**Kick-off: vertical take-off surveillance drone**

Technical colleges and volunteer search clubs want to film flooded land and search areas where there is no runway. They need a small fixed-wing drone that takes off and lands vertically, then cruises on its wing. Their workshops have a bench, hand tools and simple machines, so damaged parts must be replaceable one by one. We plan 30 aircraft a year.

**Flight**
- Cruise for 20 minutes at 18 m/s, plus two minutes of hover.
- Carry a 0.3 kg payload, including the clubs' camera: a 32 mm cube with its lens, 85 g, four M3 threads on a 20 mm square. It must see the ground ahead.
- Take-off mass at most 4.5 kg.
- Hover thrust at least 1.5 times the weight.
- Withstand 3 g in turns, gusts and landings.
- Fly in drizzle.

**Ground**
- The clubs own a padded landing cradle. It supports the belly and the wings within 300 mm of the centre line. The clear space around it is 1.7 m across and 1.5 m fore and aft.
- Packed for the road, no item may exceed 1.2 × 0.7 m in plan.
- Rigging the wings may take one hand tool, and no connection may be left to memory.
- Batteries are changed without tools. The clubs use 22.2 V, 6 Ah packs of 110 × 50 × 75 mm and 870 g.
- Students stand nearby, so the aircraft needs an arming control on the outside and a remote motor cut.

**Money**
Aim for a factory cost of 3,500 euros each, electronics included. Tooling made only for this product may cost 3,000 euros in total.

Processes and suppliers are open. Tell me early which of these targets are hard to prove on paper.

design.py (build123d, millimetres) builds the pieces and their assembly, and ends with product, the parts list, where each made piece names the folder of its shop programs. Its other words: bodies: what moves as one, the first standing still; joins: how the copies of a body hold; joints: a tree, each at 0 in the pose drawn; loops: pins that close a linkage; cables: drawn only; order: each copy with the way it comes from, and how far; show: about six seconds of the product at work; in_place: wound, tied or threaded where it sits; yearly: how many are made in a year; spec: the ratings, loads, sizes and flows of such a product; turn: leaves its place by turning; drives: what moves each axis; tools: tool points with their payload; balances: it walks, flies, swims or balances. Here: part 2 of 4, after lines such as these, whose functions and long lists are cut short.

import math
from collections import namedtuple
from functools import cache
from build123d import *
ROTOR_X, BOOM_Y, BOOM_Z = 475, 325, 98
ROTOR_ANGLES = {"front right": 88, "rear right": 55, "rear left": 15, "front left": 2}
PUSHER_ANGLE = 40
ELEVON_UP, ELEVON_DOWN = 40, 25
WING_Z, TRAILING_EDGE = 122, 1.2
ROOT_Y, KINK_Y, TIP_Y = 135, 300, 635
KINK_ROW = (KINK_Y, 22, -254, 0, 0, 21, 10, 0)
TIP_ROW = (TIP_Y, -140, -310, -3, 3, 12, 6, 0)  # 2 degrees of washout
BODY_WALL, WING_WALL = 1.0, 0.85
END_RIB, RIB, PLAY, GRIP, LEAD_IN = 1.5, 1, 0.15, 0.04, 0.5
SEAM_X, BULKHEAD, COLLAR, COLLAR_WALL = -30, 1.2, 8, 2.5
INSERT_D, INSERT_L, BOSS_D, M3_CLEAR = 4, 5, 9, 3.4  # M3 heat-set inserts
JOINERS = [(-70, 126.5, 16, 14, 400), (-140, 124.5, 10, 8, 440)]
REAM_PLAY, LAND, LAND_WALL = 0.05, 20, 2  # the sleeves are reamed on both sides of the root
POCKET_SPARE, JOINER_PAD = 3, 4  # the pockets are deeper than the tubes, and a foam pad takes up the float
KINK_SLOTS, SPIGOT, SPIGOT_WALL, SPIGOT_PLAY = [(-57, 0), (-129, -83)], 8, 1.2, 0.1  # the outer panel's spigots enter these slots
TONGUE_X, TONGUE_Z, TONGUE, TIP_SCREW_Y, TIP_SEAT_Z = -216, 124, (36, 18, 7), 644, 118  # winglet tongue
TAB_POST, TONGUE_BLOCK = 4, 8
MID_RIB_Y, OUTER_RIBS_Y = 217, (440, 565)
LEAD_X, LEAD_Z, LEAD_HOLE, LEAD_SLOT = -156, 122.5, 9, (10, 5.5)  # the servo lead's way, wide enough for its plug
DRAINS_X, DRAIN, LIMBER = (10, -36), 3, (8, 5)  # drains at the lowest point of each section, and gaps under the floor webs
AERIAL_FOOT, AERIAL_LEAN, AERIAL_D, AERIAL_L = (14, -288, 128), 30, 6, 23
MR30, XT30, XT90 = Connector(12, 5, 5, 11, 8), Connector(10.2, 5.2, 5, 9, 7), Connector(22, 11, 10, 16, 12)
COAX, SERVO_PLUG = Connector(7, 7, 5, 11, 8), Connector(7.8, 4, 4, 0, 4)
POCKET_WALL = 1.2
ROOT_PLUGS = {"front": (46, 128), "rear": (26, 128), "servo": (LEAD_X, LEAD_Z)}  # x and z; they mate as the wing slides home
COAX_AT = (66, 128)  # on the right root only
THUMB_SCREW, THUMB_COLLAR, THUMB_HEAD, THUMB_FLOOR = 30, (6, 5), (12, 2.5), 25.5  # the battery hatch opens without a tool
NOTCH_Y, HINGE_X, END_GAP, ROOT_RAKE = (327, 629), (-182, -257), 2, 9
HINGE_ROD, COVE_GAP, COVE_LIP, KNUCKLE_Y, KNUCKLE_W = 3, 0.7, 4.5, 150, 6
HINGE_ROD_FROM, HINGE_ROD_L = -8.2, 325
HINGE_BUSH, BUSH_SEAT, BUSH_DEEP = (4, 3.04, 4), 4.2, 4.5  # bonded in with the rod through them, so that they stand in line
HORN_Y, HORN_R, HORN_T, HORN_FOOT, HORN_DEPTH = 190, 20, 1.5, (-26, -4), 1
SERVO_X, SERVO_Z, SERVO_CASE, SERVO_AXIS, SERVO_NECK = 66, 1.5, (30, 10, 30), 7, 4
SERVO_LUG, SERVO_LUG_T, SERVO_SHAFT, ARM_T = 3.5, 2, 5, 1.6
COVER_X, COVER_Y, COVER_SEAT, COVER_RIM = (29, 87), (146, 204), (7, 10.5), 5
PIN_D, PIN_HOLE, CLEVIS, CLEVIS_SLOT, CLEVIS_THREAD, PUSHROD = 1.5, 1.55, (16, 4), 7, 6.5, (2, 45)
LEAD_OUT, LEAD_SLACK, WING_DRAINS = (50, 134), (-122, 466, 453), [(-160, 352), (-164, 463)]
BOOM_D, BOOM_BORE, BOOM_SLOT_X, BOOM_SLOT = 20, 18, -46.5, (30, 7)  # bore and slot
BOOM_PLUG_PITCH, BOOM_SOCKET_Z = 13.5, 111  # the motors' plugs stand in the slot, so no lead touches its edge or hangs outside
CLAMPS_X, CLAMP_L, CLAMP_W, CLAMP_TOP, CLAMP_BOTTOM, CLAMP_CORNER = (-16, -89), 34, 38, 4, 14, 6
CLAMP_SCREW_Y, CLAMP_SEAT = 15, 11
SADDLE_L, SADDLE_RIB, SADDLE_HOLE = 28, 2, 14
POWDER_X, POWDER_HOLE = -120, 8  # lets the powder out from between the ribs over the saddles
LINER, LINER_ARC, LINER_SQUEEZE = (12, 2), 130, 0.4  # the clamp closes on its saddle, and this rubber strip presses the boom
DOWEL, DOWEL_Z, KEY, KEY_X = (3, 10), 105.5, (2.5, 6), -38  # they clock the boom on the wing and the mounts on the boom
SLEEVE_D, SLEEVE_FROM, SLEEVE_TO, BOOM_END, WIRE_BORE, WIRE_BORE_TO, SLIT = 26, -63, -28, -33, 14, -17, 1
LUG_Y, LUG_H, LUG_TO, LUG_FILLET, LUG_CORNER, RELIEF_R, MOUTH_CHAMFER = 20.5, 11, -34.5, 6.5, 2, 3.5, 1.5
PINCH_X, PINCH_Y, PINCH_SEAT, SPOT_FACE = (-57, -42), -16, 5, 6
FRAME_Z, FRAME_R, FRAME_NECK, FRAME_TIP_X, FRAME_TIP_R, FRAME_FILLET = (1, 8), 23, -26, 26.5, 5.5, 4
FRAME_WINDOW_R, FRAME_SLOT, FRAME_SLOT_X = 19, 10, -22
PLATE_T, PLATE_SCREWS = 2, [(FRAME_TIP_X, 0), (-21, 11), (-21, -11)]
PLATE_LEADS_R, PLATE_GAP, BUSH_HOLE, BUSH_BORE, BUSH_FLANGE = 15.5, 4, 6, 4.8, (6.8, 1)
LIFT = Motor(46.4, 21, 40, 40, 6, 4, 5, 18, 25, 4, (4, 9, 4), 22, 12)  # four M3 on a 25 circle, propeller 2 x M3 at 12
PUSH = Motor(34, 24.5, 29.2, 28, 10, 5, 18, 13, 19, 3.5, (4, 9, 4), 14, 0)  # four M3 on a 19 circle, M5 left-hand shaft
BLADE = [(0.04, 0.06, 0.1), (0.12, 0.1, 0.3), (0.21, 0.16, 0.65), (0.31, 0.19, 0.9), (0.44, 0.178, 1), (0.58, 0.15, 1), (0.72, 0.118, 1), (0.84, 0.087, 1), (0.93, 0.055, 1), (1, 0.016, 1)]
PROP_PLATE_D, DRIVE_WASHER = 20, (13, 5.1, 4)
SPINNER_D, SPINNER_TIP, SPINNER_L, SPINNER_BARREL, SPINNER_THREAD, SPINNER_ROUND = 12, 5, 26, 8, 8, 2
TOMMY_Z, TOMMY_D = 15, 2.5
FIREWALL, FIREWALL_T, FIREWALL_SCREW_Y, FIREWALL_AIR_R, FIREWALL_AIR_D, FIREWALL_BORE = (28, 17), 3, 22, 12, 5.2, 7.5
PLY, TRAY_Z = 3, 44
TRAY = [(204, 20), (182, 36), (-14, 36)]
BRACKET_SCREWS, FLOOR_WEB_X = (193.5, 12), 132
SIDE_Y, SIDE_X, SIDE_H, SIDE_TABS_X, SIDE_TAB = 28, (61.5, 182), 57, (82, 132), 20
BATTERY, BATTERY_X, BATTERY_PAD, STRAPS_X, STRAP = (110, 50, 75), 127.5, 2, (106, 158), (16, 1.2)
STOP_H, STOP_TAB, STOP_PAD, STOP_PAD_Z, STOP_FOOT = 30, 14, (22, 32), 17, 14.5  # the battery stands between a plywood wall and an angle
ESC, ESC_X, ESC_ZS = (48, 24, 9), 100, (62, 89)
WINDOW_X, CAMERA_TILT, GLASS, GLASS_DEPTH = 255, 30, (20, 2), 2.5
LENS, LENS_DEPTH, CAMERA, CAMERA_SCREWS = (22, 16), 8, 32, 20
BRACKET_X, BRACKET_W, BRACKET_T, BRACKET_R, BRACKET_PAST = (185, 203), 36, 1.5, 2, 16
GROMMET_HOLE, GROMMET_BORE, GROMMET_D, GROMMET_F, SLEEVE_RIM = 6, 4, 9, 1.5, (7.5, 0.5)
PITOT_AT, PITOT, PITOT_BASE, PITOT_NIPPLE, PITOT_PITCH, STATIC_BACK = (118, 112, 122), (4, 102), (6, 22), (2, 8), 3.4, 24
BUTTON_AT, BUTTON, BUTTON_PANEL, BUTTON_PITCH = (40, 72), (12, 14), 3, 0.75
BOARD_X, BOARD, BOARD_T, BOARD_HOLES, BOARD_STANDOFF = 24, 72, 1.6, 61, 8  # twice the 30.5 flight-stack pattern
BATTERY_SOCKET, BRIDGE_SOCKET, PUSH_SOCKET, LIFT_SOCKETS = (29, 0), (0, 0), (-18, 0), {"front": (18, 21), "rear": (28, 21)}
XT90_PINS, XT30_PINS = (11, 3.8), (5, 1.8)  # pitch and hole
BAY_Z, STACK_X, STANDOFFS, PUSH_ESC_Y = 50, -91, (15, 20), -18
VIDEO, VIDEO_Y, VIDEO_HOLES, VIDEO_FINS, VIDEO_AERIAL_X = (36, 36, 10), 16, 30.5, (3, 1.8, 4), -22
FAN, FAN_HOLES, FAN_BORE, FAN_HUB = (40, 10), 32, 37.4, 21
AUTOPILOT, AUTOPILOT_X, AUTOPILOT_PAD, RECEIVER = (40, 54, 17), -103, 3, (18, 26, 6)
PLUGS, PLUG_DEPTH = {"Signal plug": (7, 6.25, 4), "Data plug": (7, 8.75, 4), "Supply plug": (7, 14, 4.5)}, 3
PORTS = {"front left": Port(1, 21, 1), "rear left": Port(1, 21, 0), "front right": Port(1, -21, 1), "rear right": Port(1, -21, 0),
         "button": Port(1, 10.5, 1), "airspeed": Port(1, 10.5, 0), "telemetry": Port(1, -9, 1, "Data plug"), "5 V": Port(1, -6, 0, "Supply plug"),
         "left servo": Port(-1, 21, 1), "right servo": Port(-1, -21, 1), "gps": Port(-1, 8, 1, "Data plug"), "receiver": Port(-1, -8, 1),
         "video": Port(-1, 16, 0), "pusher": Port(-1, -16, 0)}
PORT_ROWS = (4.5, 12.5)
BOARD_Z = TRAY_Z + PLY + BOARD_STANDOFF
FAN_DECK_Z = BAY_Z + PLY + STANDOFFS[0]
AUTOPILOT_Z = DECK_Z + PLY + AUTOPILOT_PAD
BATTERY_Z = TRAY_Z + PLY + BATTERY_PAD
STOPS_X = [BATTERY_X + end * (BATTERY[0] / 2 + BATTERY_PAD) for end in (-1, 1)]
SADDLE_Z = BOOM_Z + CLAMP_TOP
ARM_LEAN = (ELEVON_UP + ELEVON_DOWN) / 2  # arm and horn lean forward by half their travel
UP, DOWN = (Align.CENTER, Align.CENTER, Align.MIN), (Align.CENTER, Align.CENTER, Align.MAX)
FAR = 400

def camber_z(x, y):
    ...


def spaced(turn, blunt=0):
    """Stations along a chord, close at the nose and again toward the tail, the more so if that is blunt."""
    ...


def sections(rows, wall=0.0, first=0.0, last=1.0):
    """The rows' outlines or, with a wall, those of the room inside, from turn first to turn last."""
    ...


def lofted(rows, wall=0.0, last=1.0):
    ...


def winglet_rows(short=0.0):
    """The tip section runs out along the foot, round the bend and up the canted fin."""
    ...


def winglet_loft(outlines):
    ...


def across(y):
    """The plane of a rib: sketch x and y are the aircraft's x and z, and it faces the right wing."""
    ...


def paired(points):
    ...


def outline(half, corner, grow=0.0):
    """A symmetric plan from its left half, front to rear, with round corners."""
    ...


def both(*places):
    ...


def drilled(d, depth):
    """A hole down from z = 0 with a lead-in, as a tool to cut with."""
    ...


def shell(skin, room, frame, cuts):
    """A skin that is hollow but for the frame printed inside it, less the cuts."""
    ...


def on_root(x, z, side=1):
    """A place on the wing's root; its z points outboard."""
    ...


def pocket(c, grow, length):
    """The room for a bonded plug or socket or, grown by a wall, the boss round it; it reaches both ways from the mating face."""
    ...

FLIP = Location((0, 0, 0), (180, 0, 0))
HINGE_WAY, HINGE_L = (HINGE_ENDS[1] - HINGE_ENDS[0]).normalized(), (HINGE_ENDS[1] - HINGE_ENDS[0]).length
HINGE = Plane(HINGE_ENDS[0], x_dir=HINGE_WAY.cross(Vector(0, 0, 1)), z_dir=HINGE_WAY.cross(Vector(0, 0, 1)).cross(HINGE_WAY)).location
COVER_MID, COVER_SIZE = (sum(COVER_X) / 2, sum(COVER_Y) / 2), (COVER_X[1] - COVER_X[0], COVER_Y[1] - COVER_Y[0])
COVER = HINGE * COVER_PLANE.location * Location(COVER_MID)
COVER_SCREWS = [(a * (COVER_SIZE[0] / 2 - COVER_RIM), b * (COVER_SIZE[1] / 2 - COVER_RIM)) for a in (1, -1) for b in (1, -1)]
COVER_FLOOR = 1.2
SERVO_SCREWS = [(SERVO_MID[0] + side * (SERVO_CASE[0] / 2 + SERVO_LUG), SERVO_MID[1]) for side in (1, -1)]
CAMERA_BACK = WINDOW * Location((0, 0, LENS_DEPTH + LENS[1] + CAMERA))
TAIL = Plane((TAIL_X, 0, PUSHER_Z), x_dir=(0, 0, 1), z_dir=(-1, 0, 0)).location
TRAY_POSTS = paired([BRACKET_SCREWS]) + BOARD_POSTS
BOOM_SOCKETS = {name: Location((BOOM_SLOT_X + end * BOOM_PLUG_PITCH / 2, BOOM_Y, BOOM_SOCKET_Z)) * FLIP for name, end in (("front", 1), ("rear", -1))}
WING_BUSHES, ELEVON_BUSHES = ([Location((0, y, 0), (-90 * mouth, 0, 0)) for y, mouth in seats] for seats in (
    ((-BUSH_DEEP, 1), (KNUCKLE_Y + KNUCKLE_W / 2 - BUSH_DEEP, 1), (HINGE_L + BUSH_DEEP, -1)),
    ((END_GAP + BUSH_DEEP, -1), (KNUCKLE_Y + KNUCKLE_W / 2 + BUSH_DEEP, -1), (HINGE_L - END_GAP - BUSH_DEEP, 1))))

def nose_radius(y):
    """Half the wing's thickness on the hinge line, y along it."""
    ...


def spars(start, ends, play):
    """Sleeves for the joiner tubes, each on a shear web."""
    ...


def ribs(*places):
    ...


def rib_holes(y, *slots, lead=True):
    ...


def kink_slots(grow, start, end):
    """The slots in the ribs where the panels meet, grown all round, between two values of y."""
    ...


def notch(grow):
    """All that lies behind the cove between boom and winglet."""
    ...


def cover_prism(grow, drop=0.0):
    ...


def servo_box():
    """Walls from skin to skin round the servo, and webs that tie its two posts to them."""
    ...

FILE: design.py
@cache
def make_left_outer_wing():
    rows = [KINK_ROW, TIP_ROW]
    clamp_screws = [(x, BOOM_Y + side * CLAMP_SCREW_Y) for x in CLAMPS_X for side in (1, -1)]
    saddle_hole = Location((BOOM_SLOT_X, BOOM_Y - CLAMP_SCREW_Y, camber_z(BOOM_SLOT_X, BOOM_Y)), (90, 0, 0))
    with BuildSketch(Plane.XY.offset(BOOM_SOCKET_Z)) as socket_block:
        with Locations((BOOM_SLOT_X, BOOM_Y)):
            RectangleRounded(BOOM_PLUG_PITCH + MR30.wide + 2 * (PLAY + POCKET_WALL), MR30.high + 2 * (PLAY + POCKET_WALL), POCKET_WALL)
    with BuildPart() as skin:
        add(lofted(rows))
        with BuildSketch(Plane.XY.offset(SADDLE_Z)):  # saddles for the boom
            with Locations(*[(x, BOOM_Y) for x in CLAMPS_X]):
                RectangleRounded(SADDLE_L, CLAMP_W, 7)
        extrude(amount=WING_Z - SADDLE_Z)
        with BuildSketch(across(TIP_Y)):  # tongue for the winglet
            with Locations((TONGUE_X, TONGUE_Z)):
                Rectangle(TONGUE[0], TONGUE[2])
        extrude(amount=-TONGUE[1])
        chamfer(skin.edges().group_by(Axis.Y)[-1], 0.8)
        add(kink_slots(-SPIGOT_PLAY, KINK_Y - SPIGOT, KINK_Y))
        chamfer(skin.edges().group_by(Axis.Y)[0], LEAD_IN)
        extrude(socket_block.sketch, amount=MR30.plug)
    with BuildPart() as frame:
        add(ribs((KINK_Y, 2 * END_RIB), *[(y, RIB) for y in OUTER_RIBS_Y], (TIP_Y, 2 * END_RIB)))
        with Locations(*[(-50, BOOM_Y + side * CLAMP_SCREW_Y, WING_Z) for side in (1, -1)]):  # ribs over the saddles
            Box(2 * (-50 - JOINERS[1][0]), SADDLE_RIB, 100)
        with Locations(saddle_hole):  # flange round the motor leads' hole
            Cylinder(SADDLE_HOLE / 2 + SADDLE_RIB, 2 * SADDLE_RIB)
        extrude(socket_block.sketch, amount=MR30.plug)
        with Locations((CLAMPS_X[0], BOOM_Y, DOWEL_Z)):  # boss of the dowel
            Cylinder(BOSS_D / 2, DOWEL[1] + 2, align=UP)
        add(spars(KINK_Y, [joiner[4] + POCKET_SPARE + END_RIB for joiner in JOINERS], PLAY))
        add(notch(WING_WALL))  # rear spar
        with Locations((TONGUE_X, TIP_Y, TONGUE_Z)):  # block from skin to skin behind the tongue
            Box(TONGUE[0], 2 * TONGUE_BLOCK, 100)
        with Locations(*[HINGE * Location((0, y, 0), (90, 0, 0)) for y in (-3, HINGE_L + 2)]):  # bearings of the hinge rod
            Cylinder(BUSH_SEAT / 2 + 1.4, 16)
        add(cover_prism(BODY_WALL, BULKHEAD))
        add(servo_box())
        with Locations(*[COVER * Location(at) for at in COVER_SCREWS]):
            Cylinder(2.9, 30, align=DOWN)
    with BuildPart() as cuts:
        add(notch(0))
        with BuildSketch(Plane(HINGE) * Location((0, KNUCKLE_Y, 0), (90, 0, 0))):  # middle knuckle
            SlotCenterPoint((5, 0), (0, 0), 2 * nose_radius(KNUCKLE_Y) - 2)
        extrude(amount=KNUCKLE_W / 2, both=True, mode=Mode.SUBTRACT)
        with Locations(HINGE * Location((0, HINGE_ROD_FROM - 0.3, 0), (-90, 0, 0))):
            Cylinder(HINGE_ROD / 2 + PLAY, FAR, align=UP)
        with Locations(*[HINGE * seat for seat in WING_BUSHES]):
            Cylinder(BUSH_SEAT / 2, BUSH_DEEP + 1, align=UP)
        add(cover_prism(2 * PLAY))
        with BuildSketch(Plane(HINGE * Location((LEAD_OUT[0], COVER_Y[0], SERVO_Z), (90, 0, 0)))):  # for the servo's lead
            SlotOverall(*LEAD_SLOT)
        extrude(amount=2 * BODY_WALL, both=True)
        with BuildSketch(Plane(COVER)):  # opening of the servo pocket
            Rectangle(COVER_SIZE[0] - 7, COVER_SIZE[1] - 7)
            with Locations(*COVER_SCREWS):
                Circle(3.2, mode=Mode.SUBTRACT)
        extrude(amount=-BULKHEAD - 0.5)
        with Locations(*[COVER * Location(at) for at in COVER_SCREWS], *[HINGE * Location((*at, SERVO_Z - SERVO_LUG_T / 2)) for at in SERVO_SCREWS]):
            Cylinder(0.85, 5.9, align=DOWN)  # pilot holes for 2.2 tapping screws
        add([rib_holes(KINK_Y), kink_slots(-SPIGOT_PLAY - SPIGOT_WALL, KINK_Y - SPIGOT - 1, KINK_Y + END_RIB + 1)])
        with Locations(saddle_hole):
            Cylinder(SADDLE_HOLE / 2, 3 * SADDLE_RIB)
        with Locations(Location((POWDER_X, BOOM_Y, camber_z(POWDER_X, BOOM_Y)), (90, 0, 0))):
            Cylinder(POWDER_HOLE / 2, 2 * (CLAMP_SCREW_Y + SADDLE_RIB))
        with Locations(*BOOM_SOCKETS.values()):
            add(pocket(MR30, 0, MR30.socket))
        with Locations((CLAMPS_X[0], BOOM_Y, DOWEL_Z)):
            Cylinder((DOWEL[0] + REAM_PLAY) / 2, DOWEL[1], align=UP)
        add(rib_holes(OUTER_RIBS_Y[0], (-128, -68), (-190, -152), lead=False))
        add(rib_holes(OUTER_RIBS_Y[1], (-215, -125), lead=False))
        add(rib_holes(TIP_Y, (-190, -160), lead=False))
        for x, z, d, _, half in JOINERS:
            with Locations(Location((x, KINK_Y, z), (90, 0, 0))):
                add(drilled(d + 2 * PLAY, half + POCKET_SPARE - KINK_Y))
                add(drilled(d / 2, half + POCKET_SPARE + END_RIB + 1 - KINK_Y))  # lets the powder out
        with Locations(*[Location((x, BOOM_Y, BOOM_Z), (0, 90, 0)) for x in CLAMPS_X]):
            Cylinder(BOOM_D / 2, CLAMP_L)
        with Locations(*[Location((x, y, SADDLE_Z)) * FLIP for x, y in clamp_screws]):
            add(drilled(INSERT_D, INSERT_L + 1.5))
        with Locations(Location((TONGUE_X, TIP_SCREW_Y, TONGUE_Z - TONGUE[2] / 2)) * FLIP):
            add(drilled(INSERT_D, TONGUE[2] + 1))
        with BuildSketch(Plane.XY.offset(WING_Z)):  # drains in the lower skin
            with Locations(*WING_DRAINS):
                Circle(DRAIN / 2)
        extrude(amount=-13)
    return shell(skin.part, lofted(rows, WING_WALL, last=0.91), frame.part, cuts.part)


@cache
def make_left_winglet():
    with BuildPart() as frame:
        add(ribs((TIP_Y, 2 * END_RIB)))
        with Locations((TONGUE_X, TIP_Y, TONGUE_Z - 5)):  # socket for the tongue, down to the lower skin
            Box(TONGUE[0] + 3, 2 * TONGUE[1] + 3, TONGUE[2] + 13)
    with BuildPart() as cuts:
        add(rib_holes(TIP_Y, (-190, -160), lead=False))
        with Locations((TONGUE_X, TIP_Y, TONGUE_Z)):
            Box(TONGUE[0] + 2 * PLAY, 2 * TONGUE[1] + 0.6, TONGUE[2] + 2 * PLAY)
        with Locations((TONGUE_X, TIP_SCREW_Y, TIP_SEAT_Z)):
            Cylinder(3.25, 10, align=DOWN)
            Cylinder(M3_CLEAR / 2, TONGUE_Z - TIP_SEAT_Z, align=UP)
    room = winglet_loft(sections(winglet_rows(2 * END_RIB), WING_WALL, first=0.15, last=0.85))
    return shell(winglet_loft(sections(winglet_rows())), room, frame.part, cuts.part)


def elevon_body(wall):
    """Round nose and straight flanks to the trailing edge, in the hinge's frame."""
    with BuildPart() as body:
        for row in (KINK_ROW, TIP_ROW):
            edge = (HINGE.inverse() * Location((row[2], row[0], WING_Z + row[4]))).position
            radius, half = nose_radius(edge.Y) - wall, TRAILING_EDGE / 2
            share = 1 - (wall + 0.2) / (nose_radius(edge.Y) - half) if wall else 1
            tail = Vector(edge.X, edge.Z) * share
            lean = math.asin((radius - half) / tail.length)
            heading = math.atan2(-tail.Y, -tail.X)
            top, nose, bottom = (Vector(math.cos(heading + a), math.sin(heading + a)) * radius for a in (math.pi / 2 + lean, 0, -math.pi / 2 - lean))
            with BuildSketch(across(edge.Y)):
                with BuildLine():
                    ThreePointArc(bottom, nose, top)
                    Polyline(top, tail + Vector(0, half), tail - Vector(0, half), bottom)
                make_face()
        loft(ruled=True)
    return body.part


def elevon_span(inset):
    """The elevon's plan; its root is raked, to pass the boom on the way down."""
    root, tip, x = NOTCH_Y[0] + END_GAP + inset, NOTCH_Y[1] - END_GAP - inset, HINGE_X[0]
    with BuildPart() as span:
        with BuildSketch(Plane(HINGE.inverse() * Location((0, 0, WING_Z)))):
            Polygon((0, root), (0, tip), (x - FAR, tip), (x - FAR, root + FAR * math.tan(math.radians(ROOT_RAKE))), (x, root), align=None)
        extrude(amount=50, both=True)
    return span.part


@cache
def make_left_elevon():
    with BuildPart() as skin:
        add(elevon_body(0))
        add(elevon_span(0), mode=Mode.INTERSECT)
    with BuildPart() as room:
        add(elevon_body(WING_WALL))
        add(elevon_span(END_RIB), mode=Mode.INTERSECT)
    with BuildPart() as frame:
        with Locations((0, KNUCKLE_Y, 0)):  # cheeks round the knuckle
            Box(2 * nose_radius(KNUCKLE_Y) + 3, KNUCKLE_W + 5, 20)
        with Locations(*ELEVON_BUSHES):  # blocks that take the bushes
            Box(2 * nose_radius(0), 20, 2 * END_RIB)
            Box(2 * nose_radius(0), 20, BUSH_DEEP + 2, align=UP)
        with Locations((0, HORN_Y, 0)):  # rib that takes the horn
            Box(200, HORN_T + 3, 20)
        with Locations((0, KNUCKLE_Y / 2, 0)):
            Box(200, RIB, 20)
    with BuildPart() as cuts:
        with Locations((0, KNUCKLE_Y, 0)):
            Box(2 * nose_radius(KNUCKLE_Y) + 0.4, KNUCKLE_W + 0.6, 20)
        with Locations((sum(HORN_FOOT) / 2, HORN_Y, -HORN_DEPTH)):
            Box(HORN_FOOT[1] - HORN_FOOT[0] + 0.2, HORN_T + 0.2, 20, align=UP)
        with BuildSketch(across(HINGE_L + 20)):
            Circle(HINGE_ROD / 2 + PLAY)
        extrude(amount=HINGE_L + 40)
        with Locations(*ELEVON_BUSHES):
            Cylinder(BUSH_SEAT / 2, BUSH_DEEP + 1, align=UP)
        for start, end in ((-20, KNUCKLE_Y), (HINGE_L + 20, HINGE_L - 20)):  # holes that let the powder out
            with BuildSketch(across(start)):
                with Locations((-11, 0)):
                    Circle(2.1)
            extrude(amount=start - end)
    return shell(skin.part, room.part, frame.part, cuts.part)


@cache
def make_left_servo_cover():
    with BuildPart() as cover:
        add(cover_prism(0))
        add(lofted([KINK_ROW, TIP_ROW]), mode=Mode.INTERSECT)
        with BuildSketch(Plane(COVER)):  # slot for the servo arm
            with Locations((SERVO_X - COVER_MID[0], HORN_Y - COVER_MID[1])):
                SlotOverall(30, 6)
        extrude(amount=10, both=True, mode=Mode.SUBTRACT)
        with Locations(*[COVER * Location((*at, COVER_FLOOR)) for at in COVER_SCREWS]):
            Cylinder(2.4, 10, align=UP, mode=Mode.SUBTRACT)
            Cylinder(1.2, 10, mode=Mode.SUBTRACT)
    return cover.part


def handed(left):
    with BuildPart() as right:
        mirror(left, Plane.XZ)
    return right.part


def make_right_outer_wing():
    return handed(make_left_outer_wing())


def make_right_winglet():
    return handed(make_left_winglet())


def make_right_elevon():
    return handed(make_left_elevon())


def make_right_servo_cover():
    return handed(make_left_servo_cover())


HORN_EYE = Vector(0, HORN_R).rotate(Axis.Z, ELEVON_UP - ARM_LEAN)


def make_horn():
    rear, front = HORN_FOOT
    with BuildPart() as horn:
        with BuildSketch(Plane.XZ) as side:
            with BuildLine():
                eye = CenterArc(HORN_EYE, 3.2, -10, 150)
                Polyline(eye @ 1, (rear, 4), (rear, -HORN_DEPTH), (front, -HORN_DEPTH), (front, 6), eye @ 0)
            make_face()
            with Locations(HORN_EYE):
                Circle(PIN_HOLE / 2, mode=Mode.SUBTRACT)
        extrude(amount=HORN_T / 2, both=True)
    return horn.part


# ================================================================ booms
def round_boom(section, angle):
    """A section in x and z, swept under the boom through an angle."""
    with BuildPart() as band:
        with BuildSketch(Plane.XZ.rotated((-angle / 2, 0, 0))):
            Polygon(*section, align=None)
        revolve(axis=Axis.X, revolution_arc=angle)
    return band.part


LINER_R = BOOM_D / 2 - LINER_SQUEEZE + LINER[1]


def make_boom_clamp():
    half, flank = LINER[0] / 2 + 1, LINER[1]
    groove = round_boom([(-half, -LINER_R), (half, -LINER_R), (half + flank, flank - LINER_R), (-half - flank, flank - LINER_R)], LINER_ARC + 10)
    with BuildPart() as clamp:
        with BuildSketch(Plane.YZ) as section:
            with Locations((0, CLAMP_TOP)):
                Rectangle(CLAMP_W, CLAMP_TOP + CLAMP_BOTTOM, align=(Align.CENTER, Align.MAX))
            fillet(section.vertices().group_by(Axis.Y)[0], CLAMP_CORNER)
            SlotCenterPoint((0, BOOM_D / 2), (0, 0), BOOM_D + 2 * PLAY, mode=Mode.SUBTRACT)
        extrude(amount=CLAMP_L / 2, both=True)
        chamfer(clamp.edges().group_by(Axis.X)[0] + clamp.edges().group_by(Axis.X)[-1], LEAD_IN)
        add(groove, mode=Mode.SUBTRACT)
        with BuildSketch(Plane.XY.offset(-CLAMP_SEAT)):  # open recesses for the screw heads
            with GridLocations(1, 2 * CLAMP_SCREW_Y + 6, 1, 2):
                SlotCenterToCenter(6, SLEEVE_RIM[0] + 0.5, rotation=90)
        extrude(amount=-CLAMP_BOTTOM, mode=Mode.SUBTRACT)
        with GridLocations(1, 2 * CLAMP_SCREW_Y, 1, 2):
            Hole(GROMMET_BORE / 2 + PLAY)
    return clamp.part


def frame_outline(start):
    """The teardrop of the motor mount's frame, from its neck at x = start round the tip."""
    neck, spread = Vector(FRAME_NECK, SLEEVE_D / 2), math.acos((FRAME_R - FRAME_TIP_R) / FRAME_TIP_X)
    shoulder = math.atan2(neck.Y, neck.X) - math.acos(FRAME_R / neck.length)
    polar = lambda r, a: Vector(r * math.cos(a), r * math.sin(a))
    tip = Vector(FRAME_TIP_X, 0)
    with BuildSketch() as plan:
        with BuildLine() as half:
            Polyline((start, 0), (start, neck.Y), neck, polar(FRAME_R, shoulder))
            RadiusArc(polar(FRAME_R, shoulder), polar(FRAME_R, spread), FRAME_R)
            Line(polar(FRAME_R, spread), tip + polar(FRAME_TIP_R, spread))
            RadiusArc(tip + polar(FRAME_TIP_R, spread), tip + polar(FRAME_TIP_R, 0), FRAME_TIP_R)
            mirror(half.edges(), Plane.XZ)
        make_face()
        fillet([v for v in plan.vertices() if abs(v.X - FRAME_NECK) < 0.01], FRAME_FILLET)
    return plan.sketch


def frame_window():
    with BuildSketch() as window:
        Circle(FRAME_WINDOW_R)
        with Locations((FRAME_SLOT_X / 2, 0)):
            RectangleRounded(-FRAME_SLOT_X, FRAME_SLOT, 3.5)
    return window.sketch


def sleeve_section():
    """Seen along the boom: the round sleeve with the lug for its pinch screws."""
    with BuildSketch() as section:
        Circle(SLEEVE_D / 2)
        Rectangle(LUG_Y, LUG_H, align=(Align.MAX, Align.CENTER))
        fillet([v for v in section.vertices() if v.X < 0.01 - LUG_Y], LUG_CORNER)
        fillet([v for v in section.vertices() if abs(abs(v.Y) - LUG_H / 2) < 0.01 and v.X > -SLEEVE_D / 2], LUG_FILLET)
    return section.sketch


def lug_relief():
    """Frees the lug from the frame, so that the sleeve can close."""
    with BuildSketch() as relief:
        with Locations((LUG_TO, -SLEEVE_D / 2)):
            RectangleRounded(20, 20, RELIEF_R, align=(Align.MIN, Align.MAX))
    return relief.sketch


@cache
def make_motor_mount():
    with BuildPart() as mount:
        with BuildSketch(Plane.YZ.offset(SLEEVE_FROM)):
            add(sleeve_section())
        extrude(amount=SLEEVE_TO - SLEEVE_FROM)
        chamfer(mount.edges().group_by(Axis.X)[0], MOUTH_CHAMFER)
        with BuildSketch():
            add(lug_relief())
        extrude(amount=SLEEVE_D / 2, both=True, mode=Mode.SUBTRACT)
        with BuildSketch(Plane.XY.offset(FRAME_Z[0])):
            add(frame_outline(SLEEVE_TO))
            add(frame_window(), mode=Mode.SUBTRACT)
            with Locations(*PLATE_SCREWS):
                Circle(1.5, mode=Mode.SUBTRACT)  # M3
        extrude(amount=FRAME_Z[1] - FRAME_Z[0])
        with Locations(Location((SLEEVE_FROM, 0, 0), (0, -90, 0))):
            add(drilled(BOOM_D, BOOM_END - SLEEVE_FROM), mode=Mode.SUBTRACT)  # 20 H7 for the boom
            Cylinder(WIRE_BORE / 2, WIRE_BORE_TO - SLEEVE_FROM, align=DOWN, mode=Mode.SUBTRACT)
        with Locations((SLEEVE_TO, 0, 0)):
            Box(SLEEVE_TO - SLEEVE_FROM, LUG_Y, SLIT, align=(Align.MAX, Align.MAX, Align.CENTER), mode=Mode.SUBTRACT)
        with Locations((KEY_X, 0, 0)):
            Cylinder((KEY[0] - GRIP / 2) / 2, SLEEVE_D, align=UP, mode=Mode.SUBTRACT)
        with Locations(*[(x, PINCH_Y, 0) for x in PINCH_X]):
            Cylinder(1.5, SLEEVE_D, mode=Mode.SUBTRACT)  # M3
            Cylinder(M3_CLEAR / 2, SLEEVE_D, align=UP, mode=Mode.SUBTRACT)
        with Locations(*[(x, PINCH_Y, PINCH_SEAT) for x in PINCH_X]):
            Cylinder(SPOT_FACE / 2, SLEEVE_D, align=UP, mode=Mode.SUBTRACT)
    return mount.part


def make_motor_plate():
    with BuildPart() as plate:
        with BuildSketch():
            add(frame_outline(SLEEVE_TO))
            split(bisect_by=Plane.YZ.offset(SLEEVE_TO + 1), keep=Keep.TOP)
            Circle(5, mode=Mode.SUBTRACT)  # clears the shaft's circlip
            with PolarLocations(LIFT.circle / 2, 4, 45):
                Circle(M3_CLEAR / 2, mode=Mode.SUBTRACT)
            with Locations(*PLATE_SCREWS):
                Circle(M3_CLEAR / 2, mode=Mode.SUBTRACT)
            with PolarLocations(PLATE_LEADS_R, 4):  # leads and cooling air
                Circle(BUSH_HOLE / 2, mode=Mode.SUBTRACT)
            with Locations((0, PLATE_LEADS_R)):  # the leads are laid in from the edge, with their plug on
                Rectangle(PLATE_GAP, FRAME_R, align=(Align.CENTER, Align.MIN), mode=Mode.SUBTRACT)
        extrude(amount=PLATE_T)
    return plate.part


def make_propeller_plate():
    with BuildPart() as plate:
        with BuildSketch():
            Circle(PROP_PLATE_D / 2)
            Circle(LIFT.shaft / 2, mode=Mode.SUBTRACT)
            with GridLocations(1, LIFT.prop_holes, 1, 2):
                Circle(M3_CLEAR / 2, mode=Mode.SUBTRACT)
        extrude(amount=PLATE_T)
    return plate.part


# ================================================================ tail
def make_firewall():
    with BuildPart() as firewall:
        with BuildSketch():
            SlotOverall(2 * FIREWALL[0], 2 * FIREWALL[1], rotation=90)
            Circle(FIREWALL_BORE / 2, mode=Mode.SUBTRACT)  # clears the shaft's circlip
            with PolarLocations(PUSH.circle / 2, 4, 45):
                Circle(M3_CLEAR / 2, mode=Mode.SUBTRACT)
            with PolarLocations(FIREWALL_AIR_R, 4):  # leads and cooling air
                Circle(FIREWALL_AIR_D / 2, mode=Mode.SUBTRACT)
            with Locations((-FIREWALL_AIR_R, 0)):  # the leads are laid in from the edge, with their plug on
                Rectangle(FIREWALL[1], FIREWALL_AIR_D, align=(Align.MAX, Align.CENTER), mode=Mode.SUBTRACT)
            with GridLocations(1, 2 * FIREWALL_SCREW_Y, 1, 2):
                Circle(M3_CLEAR / 2, mode=Mode.SUBTRACT)
        extrude(amount=FIREWALL_T)
    return firewall.part


# ================================================================ trays, bracket, pads and board
def make_battery_tray():
    with BuildPart() as tray:
        with BuildSketch():
            add(outline(TRAY, 6))
            with Locations(*TRAY_POSTS):
                Circle(M3_CLEAR / 2, mode=Mode.SUBTRACT)
            with Locations(*paired([(x, SIDE_Y + PLY / 2) for x in SIDE_TABS_X])):
                Rectangle(SIDE_TAB + 0.2, PLY + 0.2, mode=Mode.SUBTRACT)
            with Locations((STOPS_X[0] - PLY / 2, 0)):
                Rectangle(PLY + 0.2, SIDE_TAB + 0.2, mode=Mode.SUBTRACT)
            with Locations(*paired([(x, BATTERY[1] / 2 + 1) for x in STRAPS_X])):
                Rectangle(STRAP[0] + 2, 3, mode=Mode.SUBTRACT)
            with Locations(*[(x, 0) for x in STRAPS_X]):  # lightening holes
                Circle(10, mode=Mode.SUBTRACT)
            with Locations((BOARD_X, 0)):
                Circle(20, mode=Mode.SUBTRACT)
        extrude(amount=PLY)
    return tray.part


def make_cradle_side():
    with BuildPart() as side:
        with BuildSketch() as face:
            with Locations((SIDE_X[0], 0)):
                Rectangle(SIDE_X[1] - SIDE_X[0], SIDE_H, align=(Align.MIN, Align.MIN))
            fillet(face.vertices().group_by(Axis.Y)[-1], 4)
            with Locations(*[(x, 0) for x in SIDE_TABS_X]):
                Rectangle(SIDE_TAB, PLY, align=(Align.CENTER, Align.MAX))
            with Locations((STOPS_X[0] - PLY / 2, STOP_H / 2)):
                Rectangle(PLY + 0.2, STOP_TAB + 0.2, mode=Mode.SUBTRACT)
            with Locations((137, SIDE_H / 2)):
                SlotOverall(40, 18, rotation=90, mode=Mode.SUBTRACT)
        extrude(amount=PLY)
    return side.part


def make_battery_stop():
    with BuildPart() as stop:
        with BuildSketch():
            with Locations((0, STOP_H / 2)):
                Rectangle(2 * SIDE_Y, STOP_H)
                Rectangle(2 * (SIDE_Y + PLY), STOP_TAB)  # tabs through the cradle's sides
            Rectangle(SIDE_TAB, PLY, align=(Align.CENTER, Align.MAX))  # and through the tray
        extrude(amount=PLY)
    return stop.part


def stack_plate():
    with BuildSketch() as plan:
        RectangleRounded(BOARD, BOARD, 5)
        with GridLocations(BOARD_HOLES, BOARD_HOLES, 2, 2):
            Circle(M3_CLEAR / 2, mode=Mode.SUBTRACT)
    return plan.sketch


def square(pitch):
    return [(a * pitch / 2, b * pitch / 2) for a in (1, -1) for b in (1, -1)]


def make_avionics_tray():
    with BuildPart() as tray:
        with BuildSketch():
            add(stack_plate())
            with Locations(*[(x, VIDEO_Y + y) for x, y in square(VIDEO_HOLES)]):
                Circle(M3_CLEAR / 2, mode=Mode.SUBTRACT)
            with Locations((VIDEO_AERIAL_X, VIDEO_Y)):
                Circle(AERIAL_D / 2 + 1, mode=Mode.SUBTRACT)
        extrude(amount=PLY)
    return tray.part


def make_fan_deck():
    with BuildPart() as deck:
        with BuildSketch():
            add(stack_plate())
            Circle(FAN_BORE / 2, mode=Mode.SUBTRACT)
            with Locations(*square(FAN_HOLES)):
                Circle(M3_CLEAR / 2, mode=Mode.SUBTRACT)
        extrude(amount=PLY)
    return deck.part


def make_autopilot_deck():
    with BuildPart() as deck:
        with BuildSketch():
            add(stack_plate())
            with Locations((BOARD / 2 - 15, 0)):  # lets the fan breathe
                SlotOverall(44, 16, rotation=90, mode=Mode.SUBTRACT)
        extrude(amount=PLY)
    return deck.part


# The board's power sockets: their place, and the pitch and hole of their pins
POWER_SOCKETS = [(BATTERY_SOCKET, XT90_PINS), (BRIDGE_SOCKET, XT90_PINS), *[(at, XT30_PINS) for at in (*paired(LIFT_SOCKETS.values()), PUSH_SOCKET)]]


def make_power_board():
    with BuildPart() as board:
        with BuildSketch():
            RectangleRounded(BOARD, BOARD, 3)
            with GridLocations(BOARD_HOLES, BOARD_HOLES, 2, 2):
                Circle(1.6, mode=Mode.SUBTRACT)
            for at, (pitch, d) in POWER_SOCKETS:
                with Locations(at):
                    with GridLocations(1, pitch, 1, 2):
                        Circle(d / 2, mode=Mode.SUBTRACT)
        extrude(amount=BOARD_T)
    return board.part


def pad(length, width, thick):
    with BuildPart() as foam:
        with BuildSketch():
            RectangleRounded(length, width, 3)
        extrude(amount=thick)
    return foam.part


def make_battery_pad():
    return pad(BATTERY[0] - 6, BATTERY[1] - 4, BATTERY_PAD)


def make_stop_pad():
    return pad(*STOP_PAD, BATTERY_PAD)


def make_main_joiner_pad():
    return tube(JOINERS[0][2], 0, JOINER_PAD)


def make_rear_joiner_pad():
    return tube(JOINERS[1][2], 0, JOINER_PAD)


def make_autopilot_pad():
    return pad(AUTOPILOT[0] - 2, AUTOPILOT[1] - 4, AUTOPILOT_PAD)


BRACKET = Location((0, 0, TRAY_Z + PLY))
BRACKET_FACE = BRACKET.inverse() * CAMERA_BACK * Location((0, 0, GROMMET_F))  # the flange's face toward the camera
BRACKET_REACH = (BRACKET_FACE.position.X - BRACKET_X[1]) / math.cos(math.radians(CAMERA_TILT))
BRACKET_KNEE = BRACKET_FACE.position.Z - BRACKET_REACH * math.sin(math.radians(CAMERA_TILT))
CAMERA_HOLES = square(CAMERA_SCREWS)


def make_camera_bracket():
    (heel, upright), t = BRACKET_X, BRACKET_T
    ends = [(BRACKET_FACE * Location((BRACKET_PAST, 0, z))).position for z in (0, t)]
    knee = [(upright, BRACKET_KNEE), (upright - t, BRACKET_KNEE + t * math.tan(math.radians(45 - CAMERA_TILT / 2)))]
    with BuildPart() as bracket:
        with BuildSketch(Plane.XZ) as side:
            Polygon((heel, 0), (upright, 0), knee[0], *[(p.X, p.Z) for p in ends], knee[1], (upright - t, t), (heel, t), align=None)
            for corner, radius in (((upright, 0), BRACKET_R + t), ((upright - t, t), BRACKET_R), (knee[0], BRACKET_R), (knee[1], BRACKET_R + t)):
                fillet(side.vertices().sort_by_distance(corner)[0], radius)
        extrude(amount=BRACKET_W / 2, both=True)
        with Locations(*paired([BRACKET_SCREWS])):
            Cylinder(M3_CLEAR / 2, 4 * t, mode=Mode.SUBTRACT)
        with Locations(*[BRACKET_FACE * Location(at) for at in CAMERA_HOLES]):
            Cylinder(GROMMET_HOLE / 2, 4 * t, mode=Mode.SUBTRACT)
    return bracket.part


def make_stop_angle():
    """It lies on the foot of the camera bracket, under the same two screws."""
    face, t = STOPS_X[1], BRACKET_T
    with BuildPart() as angle:
        with BuildSketch(Plane.XZ) as side:
            Polygon((face, 0), (face + STOP_FOOT, 0), (face + STOP_FOOT, t), (face + t, t), (face + t, STOP_H - t), (face, STOP_H - t), align=None)
            for corner, radius in (((face, 0), BRACKET_R + t), ((face + t, t), BRACKET_R)):
                fillet(side.vertices().sort_by_distance(corner)[0], radius)
        extrude(amount=BRACKET_W / 2, both=True)
        with Locations(*paired([BRACKET_SCREWS])):
            Cylinder(M3_CLEAR / 2, 4 * t, mode=Mode.SUBTRACT)
    return angle.part


def tube(outside, bore, length):
    with BuildPart() as piece:
        with BuildSketch():
            Circle(outside / 2)
            if bore:
                Circle(bore / 2, mode=Mode.SUBTRACT)
        extrude(amount=length)
    return piece.part


# ================================================================ bought units
def make_boom():
    half = ROTOR_X + BOOM_END
    with BuildPart() as boom:
        with BuildSketch(Plane.YZ):
            Circle(BOOM_D / 2)
            Circle(BOOM_BORE / 2, mode=Mode.SUBTRACT)
        extrude(amount=half, both=True)
        with BuildSketch():  # for the motors' plugs, the wing's dowel and the mounts' keys
            with Locations((BOOM_SLOT_X, 0)):
                SlotOverall(*BOOM_SLOT)
            with Locations((CLAMPS_X[0], 0)):
                Circle((DOWEL[0] + REAM_PLAY) / 2)
            with GridLocations(2 * half, 1, 2, 1):
                SlotCenterToCenter(2 * (BOOM_END - KEY_X) + 1, KEY[0] + REAM_PLAY)
        extrude(amount=BOOM_D, mode=Mode.SUBTRACT)
    return boom.part


def make_clamp_liner():
    half, inner = LINER[0] / 2, LINER_R - LINER[1]
    return round_boom([(-half, -LINER_R), (half, -LINER_R), (half, -inner), (-half, -inner)], LINER_ARC)


def make_pitot_tube():
    with BuildPart() as probe:
        Cylinder(PITOT[0] / 2, PITOT[1], align=UP)
        fillet(probe.edges().group_by(Axis.Z)[-1], 1.2)
        Cylinder(PITOT_BASE[0] / 2, PITOT_BASE[1], align=UP)
        with GridLocations(PITOT_PITCH, 1, 2, 1):  # nipples for total and for static pressure
            Cylinder(PITOT_NIPPLE[0] / 2, PITOT_NIPPLE[1], align=DOWN)
        with Locations((0, 0, PITOT[1])):
            Cylinder(0.7, STATIC_BACK / 2, align=DOWN, mode=Mode.SUBTRACT)
        with Locations(*[Location((0, 0, PITOT[1] - STATIC_BACK), turn) for turn in ((90, 0, 0), (0, 90, 0))]):
            Cylinder(0.4, PITOT[0] + 1, mode=Mode.SUBTRACT)
    return probe.part


def make_spinner_nut():
    with BuildPart() as nut:
        with BuildSketch(Plane.XZ) as profile:
            Polygon((0, 0), (SPINNER_D / 2, 0), (SPINNER_D / 2, SPINNER_BARREL), (SPINNER_TIP / 2, SPINNER_L), (0, SPINNER_L), align=None)
            fillet(profile.vertices().group_by(Axis.Y)[-1].sort_by(Axis.X)[-1], SPINNER_ROUND)
        revolve(axis=Axis.Z)
        Cylinder(PUSH.shaft / 2, SPINNER_THREAD, align=UP, mode=Mode.SUBTRACT)  # M5 left-hand, which the propeller's drag tightens
        with Locations(Location((0, 0, TOMMY_Z), (0, 90, 0))):  # for a tommy bar
            Cylinder(TOMMY_D / 2, SPINNER_D, mode=Mode.SUBTRACT)
    return nut.part


def key(c, grow=0.0):
    """The section by which a plug enters its socket one way round only."""
    with BuildSketch() as section:
        Rectangle(c.wide - 1.6 + grow, c.high - 1.6 + grow)
        chamfer(section.vertices().group_by(Axis.X)[0], c.high / 6)
    return section.sketch


def mouth(c):
    """A socket's hollow, down from the mating face on z = 0."""
    with BuildPart() as hollow:
        with BuildSketch():
            add(key(c))
        extrude(amount=-c.depth)
    return hollow.part


@cache
def socket(c, pins=None):
    """It opens toward +z; one for a board has two pins."""
    with BuildPart() as piece:
        with BuildSketch():
            RectangleRounded(c.wide, c.high, 1)
        extrude(amount=-c.socket)
        add(mouth(c), mode=Mode.SUBTRACT)
        if pins:
            with Locations((0, 0, -c.socket)):
                with GridLocations(pins[0], 1, 2, 1):
                    Cylinder(pins[1] / 2 - 0.1, BOARD_T + 1, align=DOWN)
    return piece.part


@cache
def plug(c):
    with BuildPart() as piece:
        with BuildSketch():
            add(key(c, GRIP))
        extrude(amount=0.3 - c.depth)
        chamfer(piece.edges().group_by(Axis.Z)[0], 0.4)
        with BuildSketch():
            RectangleRounded(c.wide, c.high, 1)
        extrude(amount=c.plug)
    return piece.part


def bearing_seats(m):
    return (1.2, m.h - 4.5 - m.bearing[2])


def motor_base(m):
    with BuildPart() as base:
        with BuildSketch():
            Circle(m.base / 2)
            with PolarLocations(m.base / 2, 4):  # open between the four arms
                Circle(m.base * 0.17, mode=Mode.SUBTRACT)
            with PolarLocations(m.circle / 2, 4, 45):
                Circle(1.5, mode=Mode.SUBTRACT)
        extrude(amount=m.deep)
        Cylinder(m.bearing[1] / 2 + 1.2, m.h - 4.5, align=UP)  # bearing tube that carries the stator
        Hole(m.bearing[1] / 2 - 0.7)
        low, high = bearing_seats(m)
        Cylinder(m.bearing[1] / 2, low + m.bearing[2], align=UP, mode=Mode.SUBTRACT)
        with Locations((0, 0, high)):
            Cylinder(m.bearing[1] / 2, m.h, align=UP, mode=Mode.SUBTRACT)
    return base.part


def motor_stator(m):
    low, high = m.deep + 0.8, m.h - 4.5
    with BuildPart() as stator:
        with Locations((0, 0, (low + high) / 2)):
            Cylinder(m.stator / 2, m.stack)  # tips of the laminated teeth
            Cylinder(m.stator / 2 - 1, high - low)  # the coils stand out above and below
            Cylinder(m.bearing[1] / 2 + 1.2, m.h, mode=Mode.SUBTRACT)
            with PolarLocations(m.stator * 0.44, 18 if m.magnets > 14 else 12, 10):
                Box(m.stator * 0.3, m.stator * 0.03, m.h, mode=Mode.SUBTRACT)
    return stator.part


def motor_bearing(m):
    return tube(m.bearing[1], m.bearing[0] + 0.04, m.bearing[2])


def motor_bell(m):
    low, high = bearing_seats(m)
    with BuildPart() as bell:
        with BuildSketch(Plane.XY.offset(m.deep + 0.5)):  # steel ring and its magnets
            Circle(m.d / 2)
            Circle(m.stator / 2 + 0.25, mode=Mode.SUBTRACT)
            with PolarLocations(m.stator / 2 + 0.6, m.magnets):
                Rectangle(2, 1.2, mode=Mode.SUBTRACT)
        extrude(amount=m.h - m.deep - 3)
        with BuildSketch(Plane.XY.offset(m.h - 2.5)):
            Circle(m.d / 2)
            with PolarLocations((m.seat + m.stator) / 4 + 0.3, 6, 30):  # air windows between six spokes
                RectangleRounded((m.stator - m.seat) / 2 - 1.6, m.stator * 0.22, m.stator * 0.04, mode=Mode.SUBTRACT)
        extrude(amount=1.5)
        chamfer(bell.edges().group_by(Axis.Z)[-1].sort_by(SortBy.LENGTH)[-1], 0.6)
        with Locations((0, 0, m.h)):
            Cylinder(m.seat / 2, 4, align=DOWN)
            Cylinder(m.shaft / 2, m.stud, align=UP)
            Cylinder(m.bearing[0] / 2, m.h - 0.2, align=DOWN)  # shaft in the bearings
            Cylinder(m.bearing[0] / 2 + 0.8, m.h - high - m.bearing[2] - 0.05, align=DOWN)
            if m.prop_holes:
                with GridLocations(1, m.prop_holes, 1, 2):
                    Cylinder(1.5, 4, align=DOWN, mode=Mode.SUBTRACT)
        with Locations((0, 0, low - 0.05)):
            Cylinder(3.5, 0.6, align=DOWN)  # circlip
        chamfer(bell.edges().group_by(Axis.Z)[-1], m.shaft * 0.1)
    return bell.part

def propeller(p, hand):
    """The seat lies on z = 0 and the thrust points to -z; hand 1 turns positively about z."""
    sections, tip = [], p.d / 2
    for part, width, share in BLADE:
        r, chord = part * tip, width * tip * p.width
        angle = share * math.atan(p.pitch / (2 * math.pi * r))
        thick = max(chord * 0.07, p.thick * (0.65 - 2 * part), 0.7)
        middle = Vector(r, -hand * tip * 0.03 * part**4, p.thick / 2 - p.cone * part**2)
        ahead, suction = Vector(0, hand * math.cos(angle), -math.sin(angle)), Vector(0, -hand * math.sin(angle), -math.cos(angle))
        points = []
        for n in range(-6, 7):
            u = spaced(n / 6)
            half = 1.3 * thick * math.sqrt(u) * (1 - u) + 0.15 * u
            points.append(middle + ahead * chord * (0.45 - u) + suction * (0.12 * chord * u * (1 - u) + math.copysign(half, n)))
        sections.append(Wire([Edge.make_spline(points, parameters=list(range(13))), Edge.make_line(points[-1], points[0])]))
    with BuildPart() as prop:
        Cylinder(p.hub / 2, p.thick, align=UP)
        with PolarLocations(0, 2):
            add(Solid.make_loft(sections))
        Cylinder(p.bore / 2 + 0.02, p.thick, align=UP, mode=Mode.SUBTRACT)
        if p.holes:
            with GridLocations(1, p.holes, 1, 2):
                Cylinder(1.6, p.thick, align=UP, mode=Mode.SUBTRACT)
    return prop.part


SERVO_PORT = Location((LEAD_OUT[0] - SERVO_X, 0, -SERVO_NECK - SERVO_CASE[2])) * FLIP
ESC_PORT = Plane((ESC[0] / 2, 0, ESC[2] / 2), x_dir=(0, 1, 0), z_dir=(1, 0, 0)).location


def make_servo_case():
    """The output's axis is z, and the arm's middle lies on z = 0."""
    with BuildPart() as case:
        with Locations((SERVO_AXIS - SERVO_CASE[0] / 2, 0, -SERVO_NECK - SERVO_CASE[2] / 2)):
            Box(*SERVO_CASE)
            fillet(case.edges().filter_by(Axis.Z), 1)
        with BuildSketch(Plane.XZ):  # mounting lugs
            with Locations((SERVO_AXIS - SERVO_CASE[0] / 2, -SERVO_NECK - SERVO_CASE[2] / 2)):
                SlotCenterToCenter(SERVO_CASE[0] + 2 * SERVO_LUG, 6)
                with GridLocations(SERVO_CASE[0] + 2 * SERVO_LUG, 1, 2, 1):
                    Circle(1.2, mode=Mode.SUBTRACT)
        extrude(amount=SERVO_LUG_T / 2, both=True)
        with Locations((0, 0, -SERVO_NECK)):
            Cylinder(4.4, 1, align=UP)  # seat of the output bearing
            Cylinder(SERVO_SHAFT / 2 + 0.04, 8, mode=Mode.SUBTRACT)
        with Locations(SERVO_PORT):
            add(mouth(SERVO_PLUG), mode=Mode.SUBTRACT)
    return case.part


def make_servo_arm():
    with BuildPart() as arm:
        with BuildSketch():
            Polygon((0, -3), (HORN_R, -2), (HORN_R, 2), (0, 3), align=None)
            with Locations((HORN_R, 0)):
                Circle(2.2)
                Circle(PIN_HOLE / 2, mode=Mode.SUBTRACT)
        extrude(amount=ARM_T / 2, both=True)
        with Locations((0, 0, ARM_T / 2)):
            Cylinder(3.8, SERVO_NECK - 0.4, align=DOWN)
            Cylinder(SERVO_SHAFT / 2, SERVO_NECK + 4.6, align=DOWN)  # splined output shaft
            Cylinder(2, 1, align=UP)  # head of the arm's screw
    return arm.part


def make_clevis():
    """The pin lies along z through the origin, and the rod enters from +x."""
    length, size = CLEVIS
    with BuildPart() as clevis:
        with BuildSketch():
            SlotCenterPoint((CLEVIS_SLOT / 2, 0), (0, 0), size)
        extrude(amount=size / 2, both=True)
        with Locations(Location((CLEVIS_SLOT, 0, 0), (0, 90, 0))):
            Cylinder(size / 2 - 0.1, length - CLEVIS_SLOT, align=UP)
        Box(2 * CLEVIS_SLOT, 2 * size, size / 2, mode=Mode.SUBTRACT)
        Hole((PIN_D - GRIP / 2) / 2)
        with Locations(Location((length, 0, 0), (0, 90, 0))):
            Cylinder(PUSHROD[0] / 2, CLEVIS_THREAD, align=DOWN, mode=Mode.SUBTRACT)
    return clevis.part


def make_pushrod():
    with BuildPart() as rod:
        Cylinder(PUSHROD[0] / 2, PUSHROD[1], align=DOWN)
        chamfer(rod.edges().group_by(Axis.Z)[0], 0.24)
    return rod.part


def case(size, corner=1.5):
    """A small electronic unit in its case or sleeve, standing on z = 0."""
    with BuildPart() as unit:
        with BuildSketch():
            RectangleRounded(*size[:2], corner)
        extrude(amount=size[2])
        fillet(unit.edges().group_by(Axis.Z)[-1], corner / 2)
    return unit.part


def make_video_transmitter():
    pitch, gap, deep = VIDEO_FINS
    with BuildPart() as unit:
        add(case(VIDEO))
        with Locations((0, 0, VIDEO[2])):  # fins of the heat sink
            with GridLocations(1, pitch, 1, 11):
                Box(VIDEO[0], gap, deep, align=DOWN, mode=Mode.SUBTRACT)
        with Locations(*square(VIDEO_HOLES)):
            Cylinder(1.5, 5.5, align=UP, mode=Mode.SUBTRACT)
        with Locations((VIDEO_AERIAL_X, 0, 0)):  # elbow, and the aerial that points at the ground
            Box(AERIAL_D + 3, AERIAL_D + 1, VIDEO[2] - deep, align=UP)
            add(make_aerial(), rotation=(180, 0, 0))
    return unit.part


def make_fan():
    """It blows toward -z."""
    side, thick = FAN
    with BuildPart() as fan:
        with BuildSketch():
            RectangleRounded(side, side, 3)
            Circle(FAN_BORE / 2, mode=Mode.SUBTRACT)
            with Locations(*square(FAN_HOLES)):
                Circle(1.75, mode=Mode.SUBTRACT)
        extrude(amount=thick)
        Cylinder(FAN_HUB / 2, thick - 0.5, align=UP)
        with PolarLocations(0, 2, angular_range=180):  # struts
            Box(side - 1, 2, 1.5, align=UP)
        with Locations((0, 0, thick / 2 + 0.5)):
            with PolarLocations((FAN_HUB + FAN_BORE) / 4 - 1.4, 7):
                Box((FAN_BORE - FAN_HUB) / 2, 9, 0.8, rotation=(35, 0, 0))
    return fan.part


def make_speed_controller():
    with BuildPart() as esc:
        add(case(ESC))
        with Locations((0, 0, ESC[2])):  # fins of the heat sink
            with GridLocations(1, 3.5, 1, 6):
                Box(30, 1.8, 3, mode=Mode.SUBTRACT)
        with Locations(ESC_PORT):
            add(mouth(MR30), mode=Mode.SUBTRACT)
    return esc.part


def port(name):
    """The mouth of one of the autopilot's sockets, in its own frame; x points out of it."""
    face, y, row, _ = PORTS[name]
    return Location((face * AUTOPILOT[0] / 2, y, PORT_ROWS[row]), (0, 0, 90 - 90 * face))


def make_autopilot():
    with BuildPart() as unit:
        add(case(AUTOPILOT, 1))
        for name, at in PORTS.items():
            with Locations(port(name)):
                Box(2 * PLUG_DEPTH, *PLUGS[at.plug][1:], mode=Mode.SUBTRACT)
    return unit.part


@cache
def latching_plug(kind):
    """It enters the autopilot toward -x."""
    long, wide, high = PLUGS[kind]
    with BuildPart() as piece:
        with Locations((long / 2 - PLUG_DEPTH, 0, 0)):
            Box(long, wide + GRIP, high + GRIP)
        chamfer(piece.edges().group_by(Axis.X)[0], 0.4)
    return piece.part


def make_strap():
    high = BATTERY_Z + BATTERY[2] - TRAY_Z
    with BuildPart() as strap:
        with BuildSketch(Plane.YZ):
            with Locations((0, high / 2)):
                RectangleRounded(BATTERY[1] + 2 * STRAP[1], high + 2 * STRAP[1], STRAP[1] + 0.5)
                RectangleRounded(BATTERY[1], high, 0.5, mode=Mode.SUBTRACT)
        extrude(amount=STRAP[0] / 2, both=True)
    return strap.part


def make_camera():
    """Its back lies on z = 0, and it looks toward -z."""
    with BuildPart() as camera:
        Box(CAMERA, CAMERA, CAMERA, align=DOWN)
        fillet(camera.edges().filter_by(Axis.Z), 3)
        with Locations((0, 0, -CAMERA)):
            Cylinder(LENS[0] / 2, LENS[1], align=DOWN)
        with Locations((0, 0, -CAMERA - LENS[1])):
            Cone(LENS[0] / 2 - 2, 5, 2, align=UP, mode=Mode.SUBTRACT)
        with Locations(*CAMERA_HOLES):
            Cylinder(1.5, 5, align=DOWN, mode=Mode.SUBTRACT)
    return camera.part


def make_grommet():
    with BuildPart() as grommet:
        with Locations((0, 0, GROMMET_F / 2), (0, 0, -BRACKET_T - GROMMET_F / 2)):
            Cylinder(GROMMET_D / 2, GROMMET_F)
        fillet(grommet.edges(), 0.4 * GROMMET_F)
        Cylinder(GROMMET_HOLE / 2, BRACKET_T, align=DOWN)
        Hole(GROMMET_BORE / 2)
        fillet(grommet.edges().filter_by(GeomType.CIRCLE).filter_by(lambda e: abs(e.radius - GROMMET_BORE / 2) < 0.01), 0.2 * GROMMET_F)
    return grommet.part


@cache
def flanged_sleeve(length):
    """A screw draws up on this, and not on the rubber or plastic round it."""
    with BuildPart() as sleeve:
        Cylinder(SLEEVE_RIM[0] / 2, SLEEVE_RIM[1], align=UP)
        Cylinder(GROMMET_BORE / 2, length, align=DOWN)
        Hole(1.6)
    return sleeve.part


def make_lead_bush():
    with BuildPart() as bush:
        Cylinder(BUSH_FLANGE[0] / 2, BUSH_FLANGE[1], align=UP)
        Cylinder(BUSH_HOLE / 2 - 0.1, PLATE_T, align=DOWN)
        Hole(BUSH_BORE / 2)
        Box(0.4, BUSH_HOLE, 3 * PLATE_T, align=(Align.CENTER, Align.MAX, Align.CENTER), mode=Mode.SUBTRACT)  # it opens to take the leads
    return bush.part


def make_hinge_bush():
    with BuildPart() as bush:
        add(tube(*HINGE_BUSH))
        chamfer(bush.edges().filter_by(GeomType.CIRCLE), 0.15)
    return bush.part


@cache
def dowel(d, length):
    with BuildPart() as pin:
        Cylinder(d / 2, length, align=UP)
        chamfer(pin.edges().filter_by(GeomType.CIRCLE), d / 10)
    return pin.part


def make_thumb_screw():
    with BuildPart() as piece:
        Cylinder(1.5, THUMB_SCREW, align=DOWN)
        chamfer(piece.edges().group_by(Axis.Z)[0], 0.35)
        Cylinder(THUMB_COLLAR[0] / 2, THUMB_COLLAR[1], align=UP)
        with BuildSketch(Plane.XY.offset(THUMB_COLLAR[1])):
            Circle(THUMB_HEAD[0] / 2)
            with PolarLocations(THUMB_HEAD[0] / 2, 34):  # knurl
                Rectangle(0.5, 0.5, rotation=45, mode=Mode.SUBTRACT)
        extrude(amount=THUMB_HEAD[1])
    return piece.part


def make_arming_button():
    with BuildPart() as button:
        Cylinder(BUTTON[0] / 2, BUTTON[1], align=DOWN)
        Cylinder(BUTTON[0] / 2 + 1.2, 1.5, align=UP)
        Cylinder(BUTTON[0] / 2 - 2, 3.5, align=UP)
        fillet(button.edges().group_by(Axis.Z)[-1], 1)
    return button.part


def make_aerial():
    with BuildPart() as aerial:
        Cylinder(AERIAL_D / 2, AERIAL_L, align=UP)
        fillet(aerial.edges().group_by(Axis.Z)[-1], 1.2)
    return aerial.part


@cache
def standoff(length):
    with BuildPart() as piece:
        with BuildSketch():
            RegularPolygon(2.75, 6, major_radius=False)
        extrude(amount=length)
        Cylinder(1.5, 6, align=DOWN)
        with Locations((0, 0, length)):
            Cylinder(1.5, 6, align=DOWN, mode=Mode.SUBTRACT)
    return piece.part


@cache
def screw(kind, length):
    """M3 cap and button screws and the 2.2 tapping screw; the head bears on z = 0."""
    d, head, high, edge = {"ISO4762": (3, 5.5, 3, 0.3), "ISO7380": (3, 5.7, 1.65, 1.4), "TAPPING": (2.2, 4.2, 1.8, 0.9)}[kind]
    with BuildPart() as piece:
        Cylinder(head / 2, high, align=UP)
        fillet(piece.edges().group_by(Axis.Z)[-1], edge)
        Cylinder(d / 2, length, align=DOWN)
        chamfer(piece.edges().group_by(Axis.Z)[0], 0.35)
        with BuildSketch(Plane.XY.offset(high)):
            if kind == "TAPPING":
                Rectangle(2.2, 0.5)
                Rectangle(0.5, 2.2)
            else:
                RegularPolygon(1.25 if kind == "ISO4762" else 1, 6, major_radius=False)
        extrude(amount=-0.55 * high, mode=Mode.SUBTRACT)
    return piece.part


@cache
def nut(d, flats, high, collar=0.0):
    """A hexagon nut on z = 0; the collar holds a nylon insert."""
    with BuildPart() as piece:
        with BuildSketch():
            RegularPolygon(flats / 2, 6, major_radius=False)
        extrude(amount=high)
        if collar:
            Cylinder(flats / 2 - 0.15, high + collar, align=UP)
        Hole(d / 2)
    return piece.part


def make_insert():
    with BuildPart() as insert:
        Cylinder(INSERT_D / 2, INSERT_L, align=DOWN)
        Hole(1.5)
    return insert.part


# ================================================================ places
def up(z):
    return Location((0, 0, z))


def polar(circle, z):
    """Four screws on a motor's bolt circle."""
    return [Location((0, 0, z), (0, 0, 45 + 90 * k)) * Location((circle / 2, 0)) for k in range(4)]


def on_hinge(origin, x_dir, z_dir=(0, 1, 0)):
    return HINGE * Plane(origin, x_dir=x_dir, z_dir=z_dir).location


def on_cradle(x, side, z):
    return Plane((x, side * (SIDE_Y + PLY), z), x_dir=(1, 0, 0), z_dir=(0, side, 0)).location


def on_board(at, c):
    """The mating face of a socket that stands on the power board; its x points to the plus pole."""
    return Location((BOARD_X + at[0], at[1], BOARD_Z + BOARD_T + c.socket), (0, 0, -90 if at[1] > 0 else 90))


def on_stop(x, facing):
    return Plane((x, 0, TRAY_Z + PLY + STOP_PAD_Z), x_dir=(0, 0, 1), z_dir=(facing, 0, 0)).location


SIDES = {"left": 1, "right": -1}
ROTORS = {name: (1 if "front" in name else -1, SIDES[name.split()[1]]) for name in ROTOR_ANGLES}
MOUNTS = [Location((a * ROTOR_X, b * BOOM_Y, BOOM_Z), (0, 0, 90 - 90 * a)) for a, b in ROTORS.values()]
MOTORS = [mount * up(FRAME_Z[0] - PLATE_T) * FLIP for mount in MOUNTS]
BELLS = [motor * Location((0, 0, 0), (0, 0, -angle)) for motor, angle in zip(MOTORS, ROTOR_ANGLES.values())]
PUSHER = TAIL * up(FIREWALL_T)
PUSHER_BELL = PUSHER * Location((0, 0, 0), (0, 0, PUSHER_ANGLE - 90))
CLAMPS = [Location((x, side * BOOM_Y, BOOM_Z)) for side in SIDES.values() for x in CLAMPS_X]
CLAMP_HOLES = [clamp * Location((0, side * CLAMP_SCREW_Y)) for clamp in CLAMPS for side in (1, -1)]
ELEVON = HINGE * Location((0, 0, 0), (0, ELEVON_UP, 0))
ARM_WAY = Vector(0, 0, 1).rotate(Axis.Y, ARM_LEAN)
SERVO_AT = Vector(SERVO_X, HORN_Y, SERVO_Z)
ARM_PIN, HORN_PIN = SERVO_AT + ARM_WAY * HORN_R, Vector(0, HORN_Y, 0) + ARM_WAY * HORN_R
ROD_WAY = (ARM_PIN - HORN_PIN).normalized()
ESCS = [on_cradle(ESC_X, b, ESC_ZS[a > 0]) for a, b in ROTORS.values()] + [Location((STACK_X, PUSH_ESC_Y, BAY_Z + PLY), (0, 0, 180))]
ESC_SOCKETS = [on_board((x, b * y), XT30) for name, (_, b) in ROTORS.items() for x, y in [LIFT_SOCKETS[name.split()[0]]]] + [on_board(PUSH_SOCKET, XT30)]
MOTOR_SOCKETS = [both(BOOM_SOCKETS[name.split()[0]])[b < 0] for name, (_, b) in ROTORS.items()]
ROOTS = [on_root(*at, side) for side in SIDES.values() for at in ROOT_PLUGS.values()]
SERVOS = both(on_hinge(SERVO_AT, (1, 0, 0)))
AUTOPILOT_AT = Location((AUTOPILOT_X, 0, AUTOPILOT_Z))
VIDEO_AT, FAN_AT = Location((STACK_X, VIDEO_Y, BAY_Z + PLY)), Location((STACK_X, 0, FAN_DECK_Z + PLY))
SOCKET_AT, COAX_ROOT = on_board(BATTERY_SOCKET, XT90), on_root(*COAX_AT, -1)
BRIDGE_AT = on_board(BRIDGE_SOCKET, XT90)
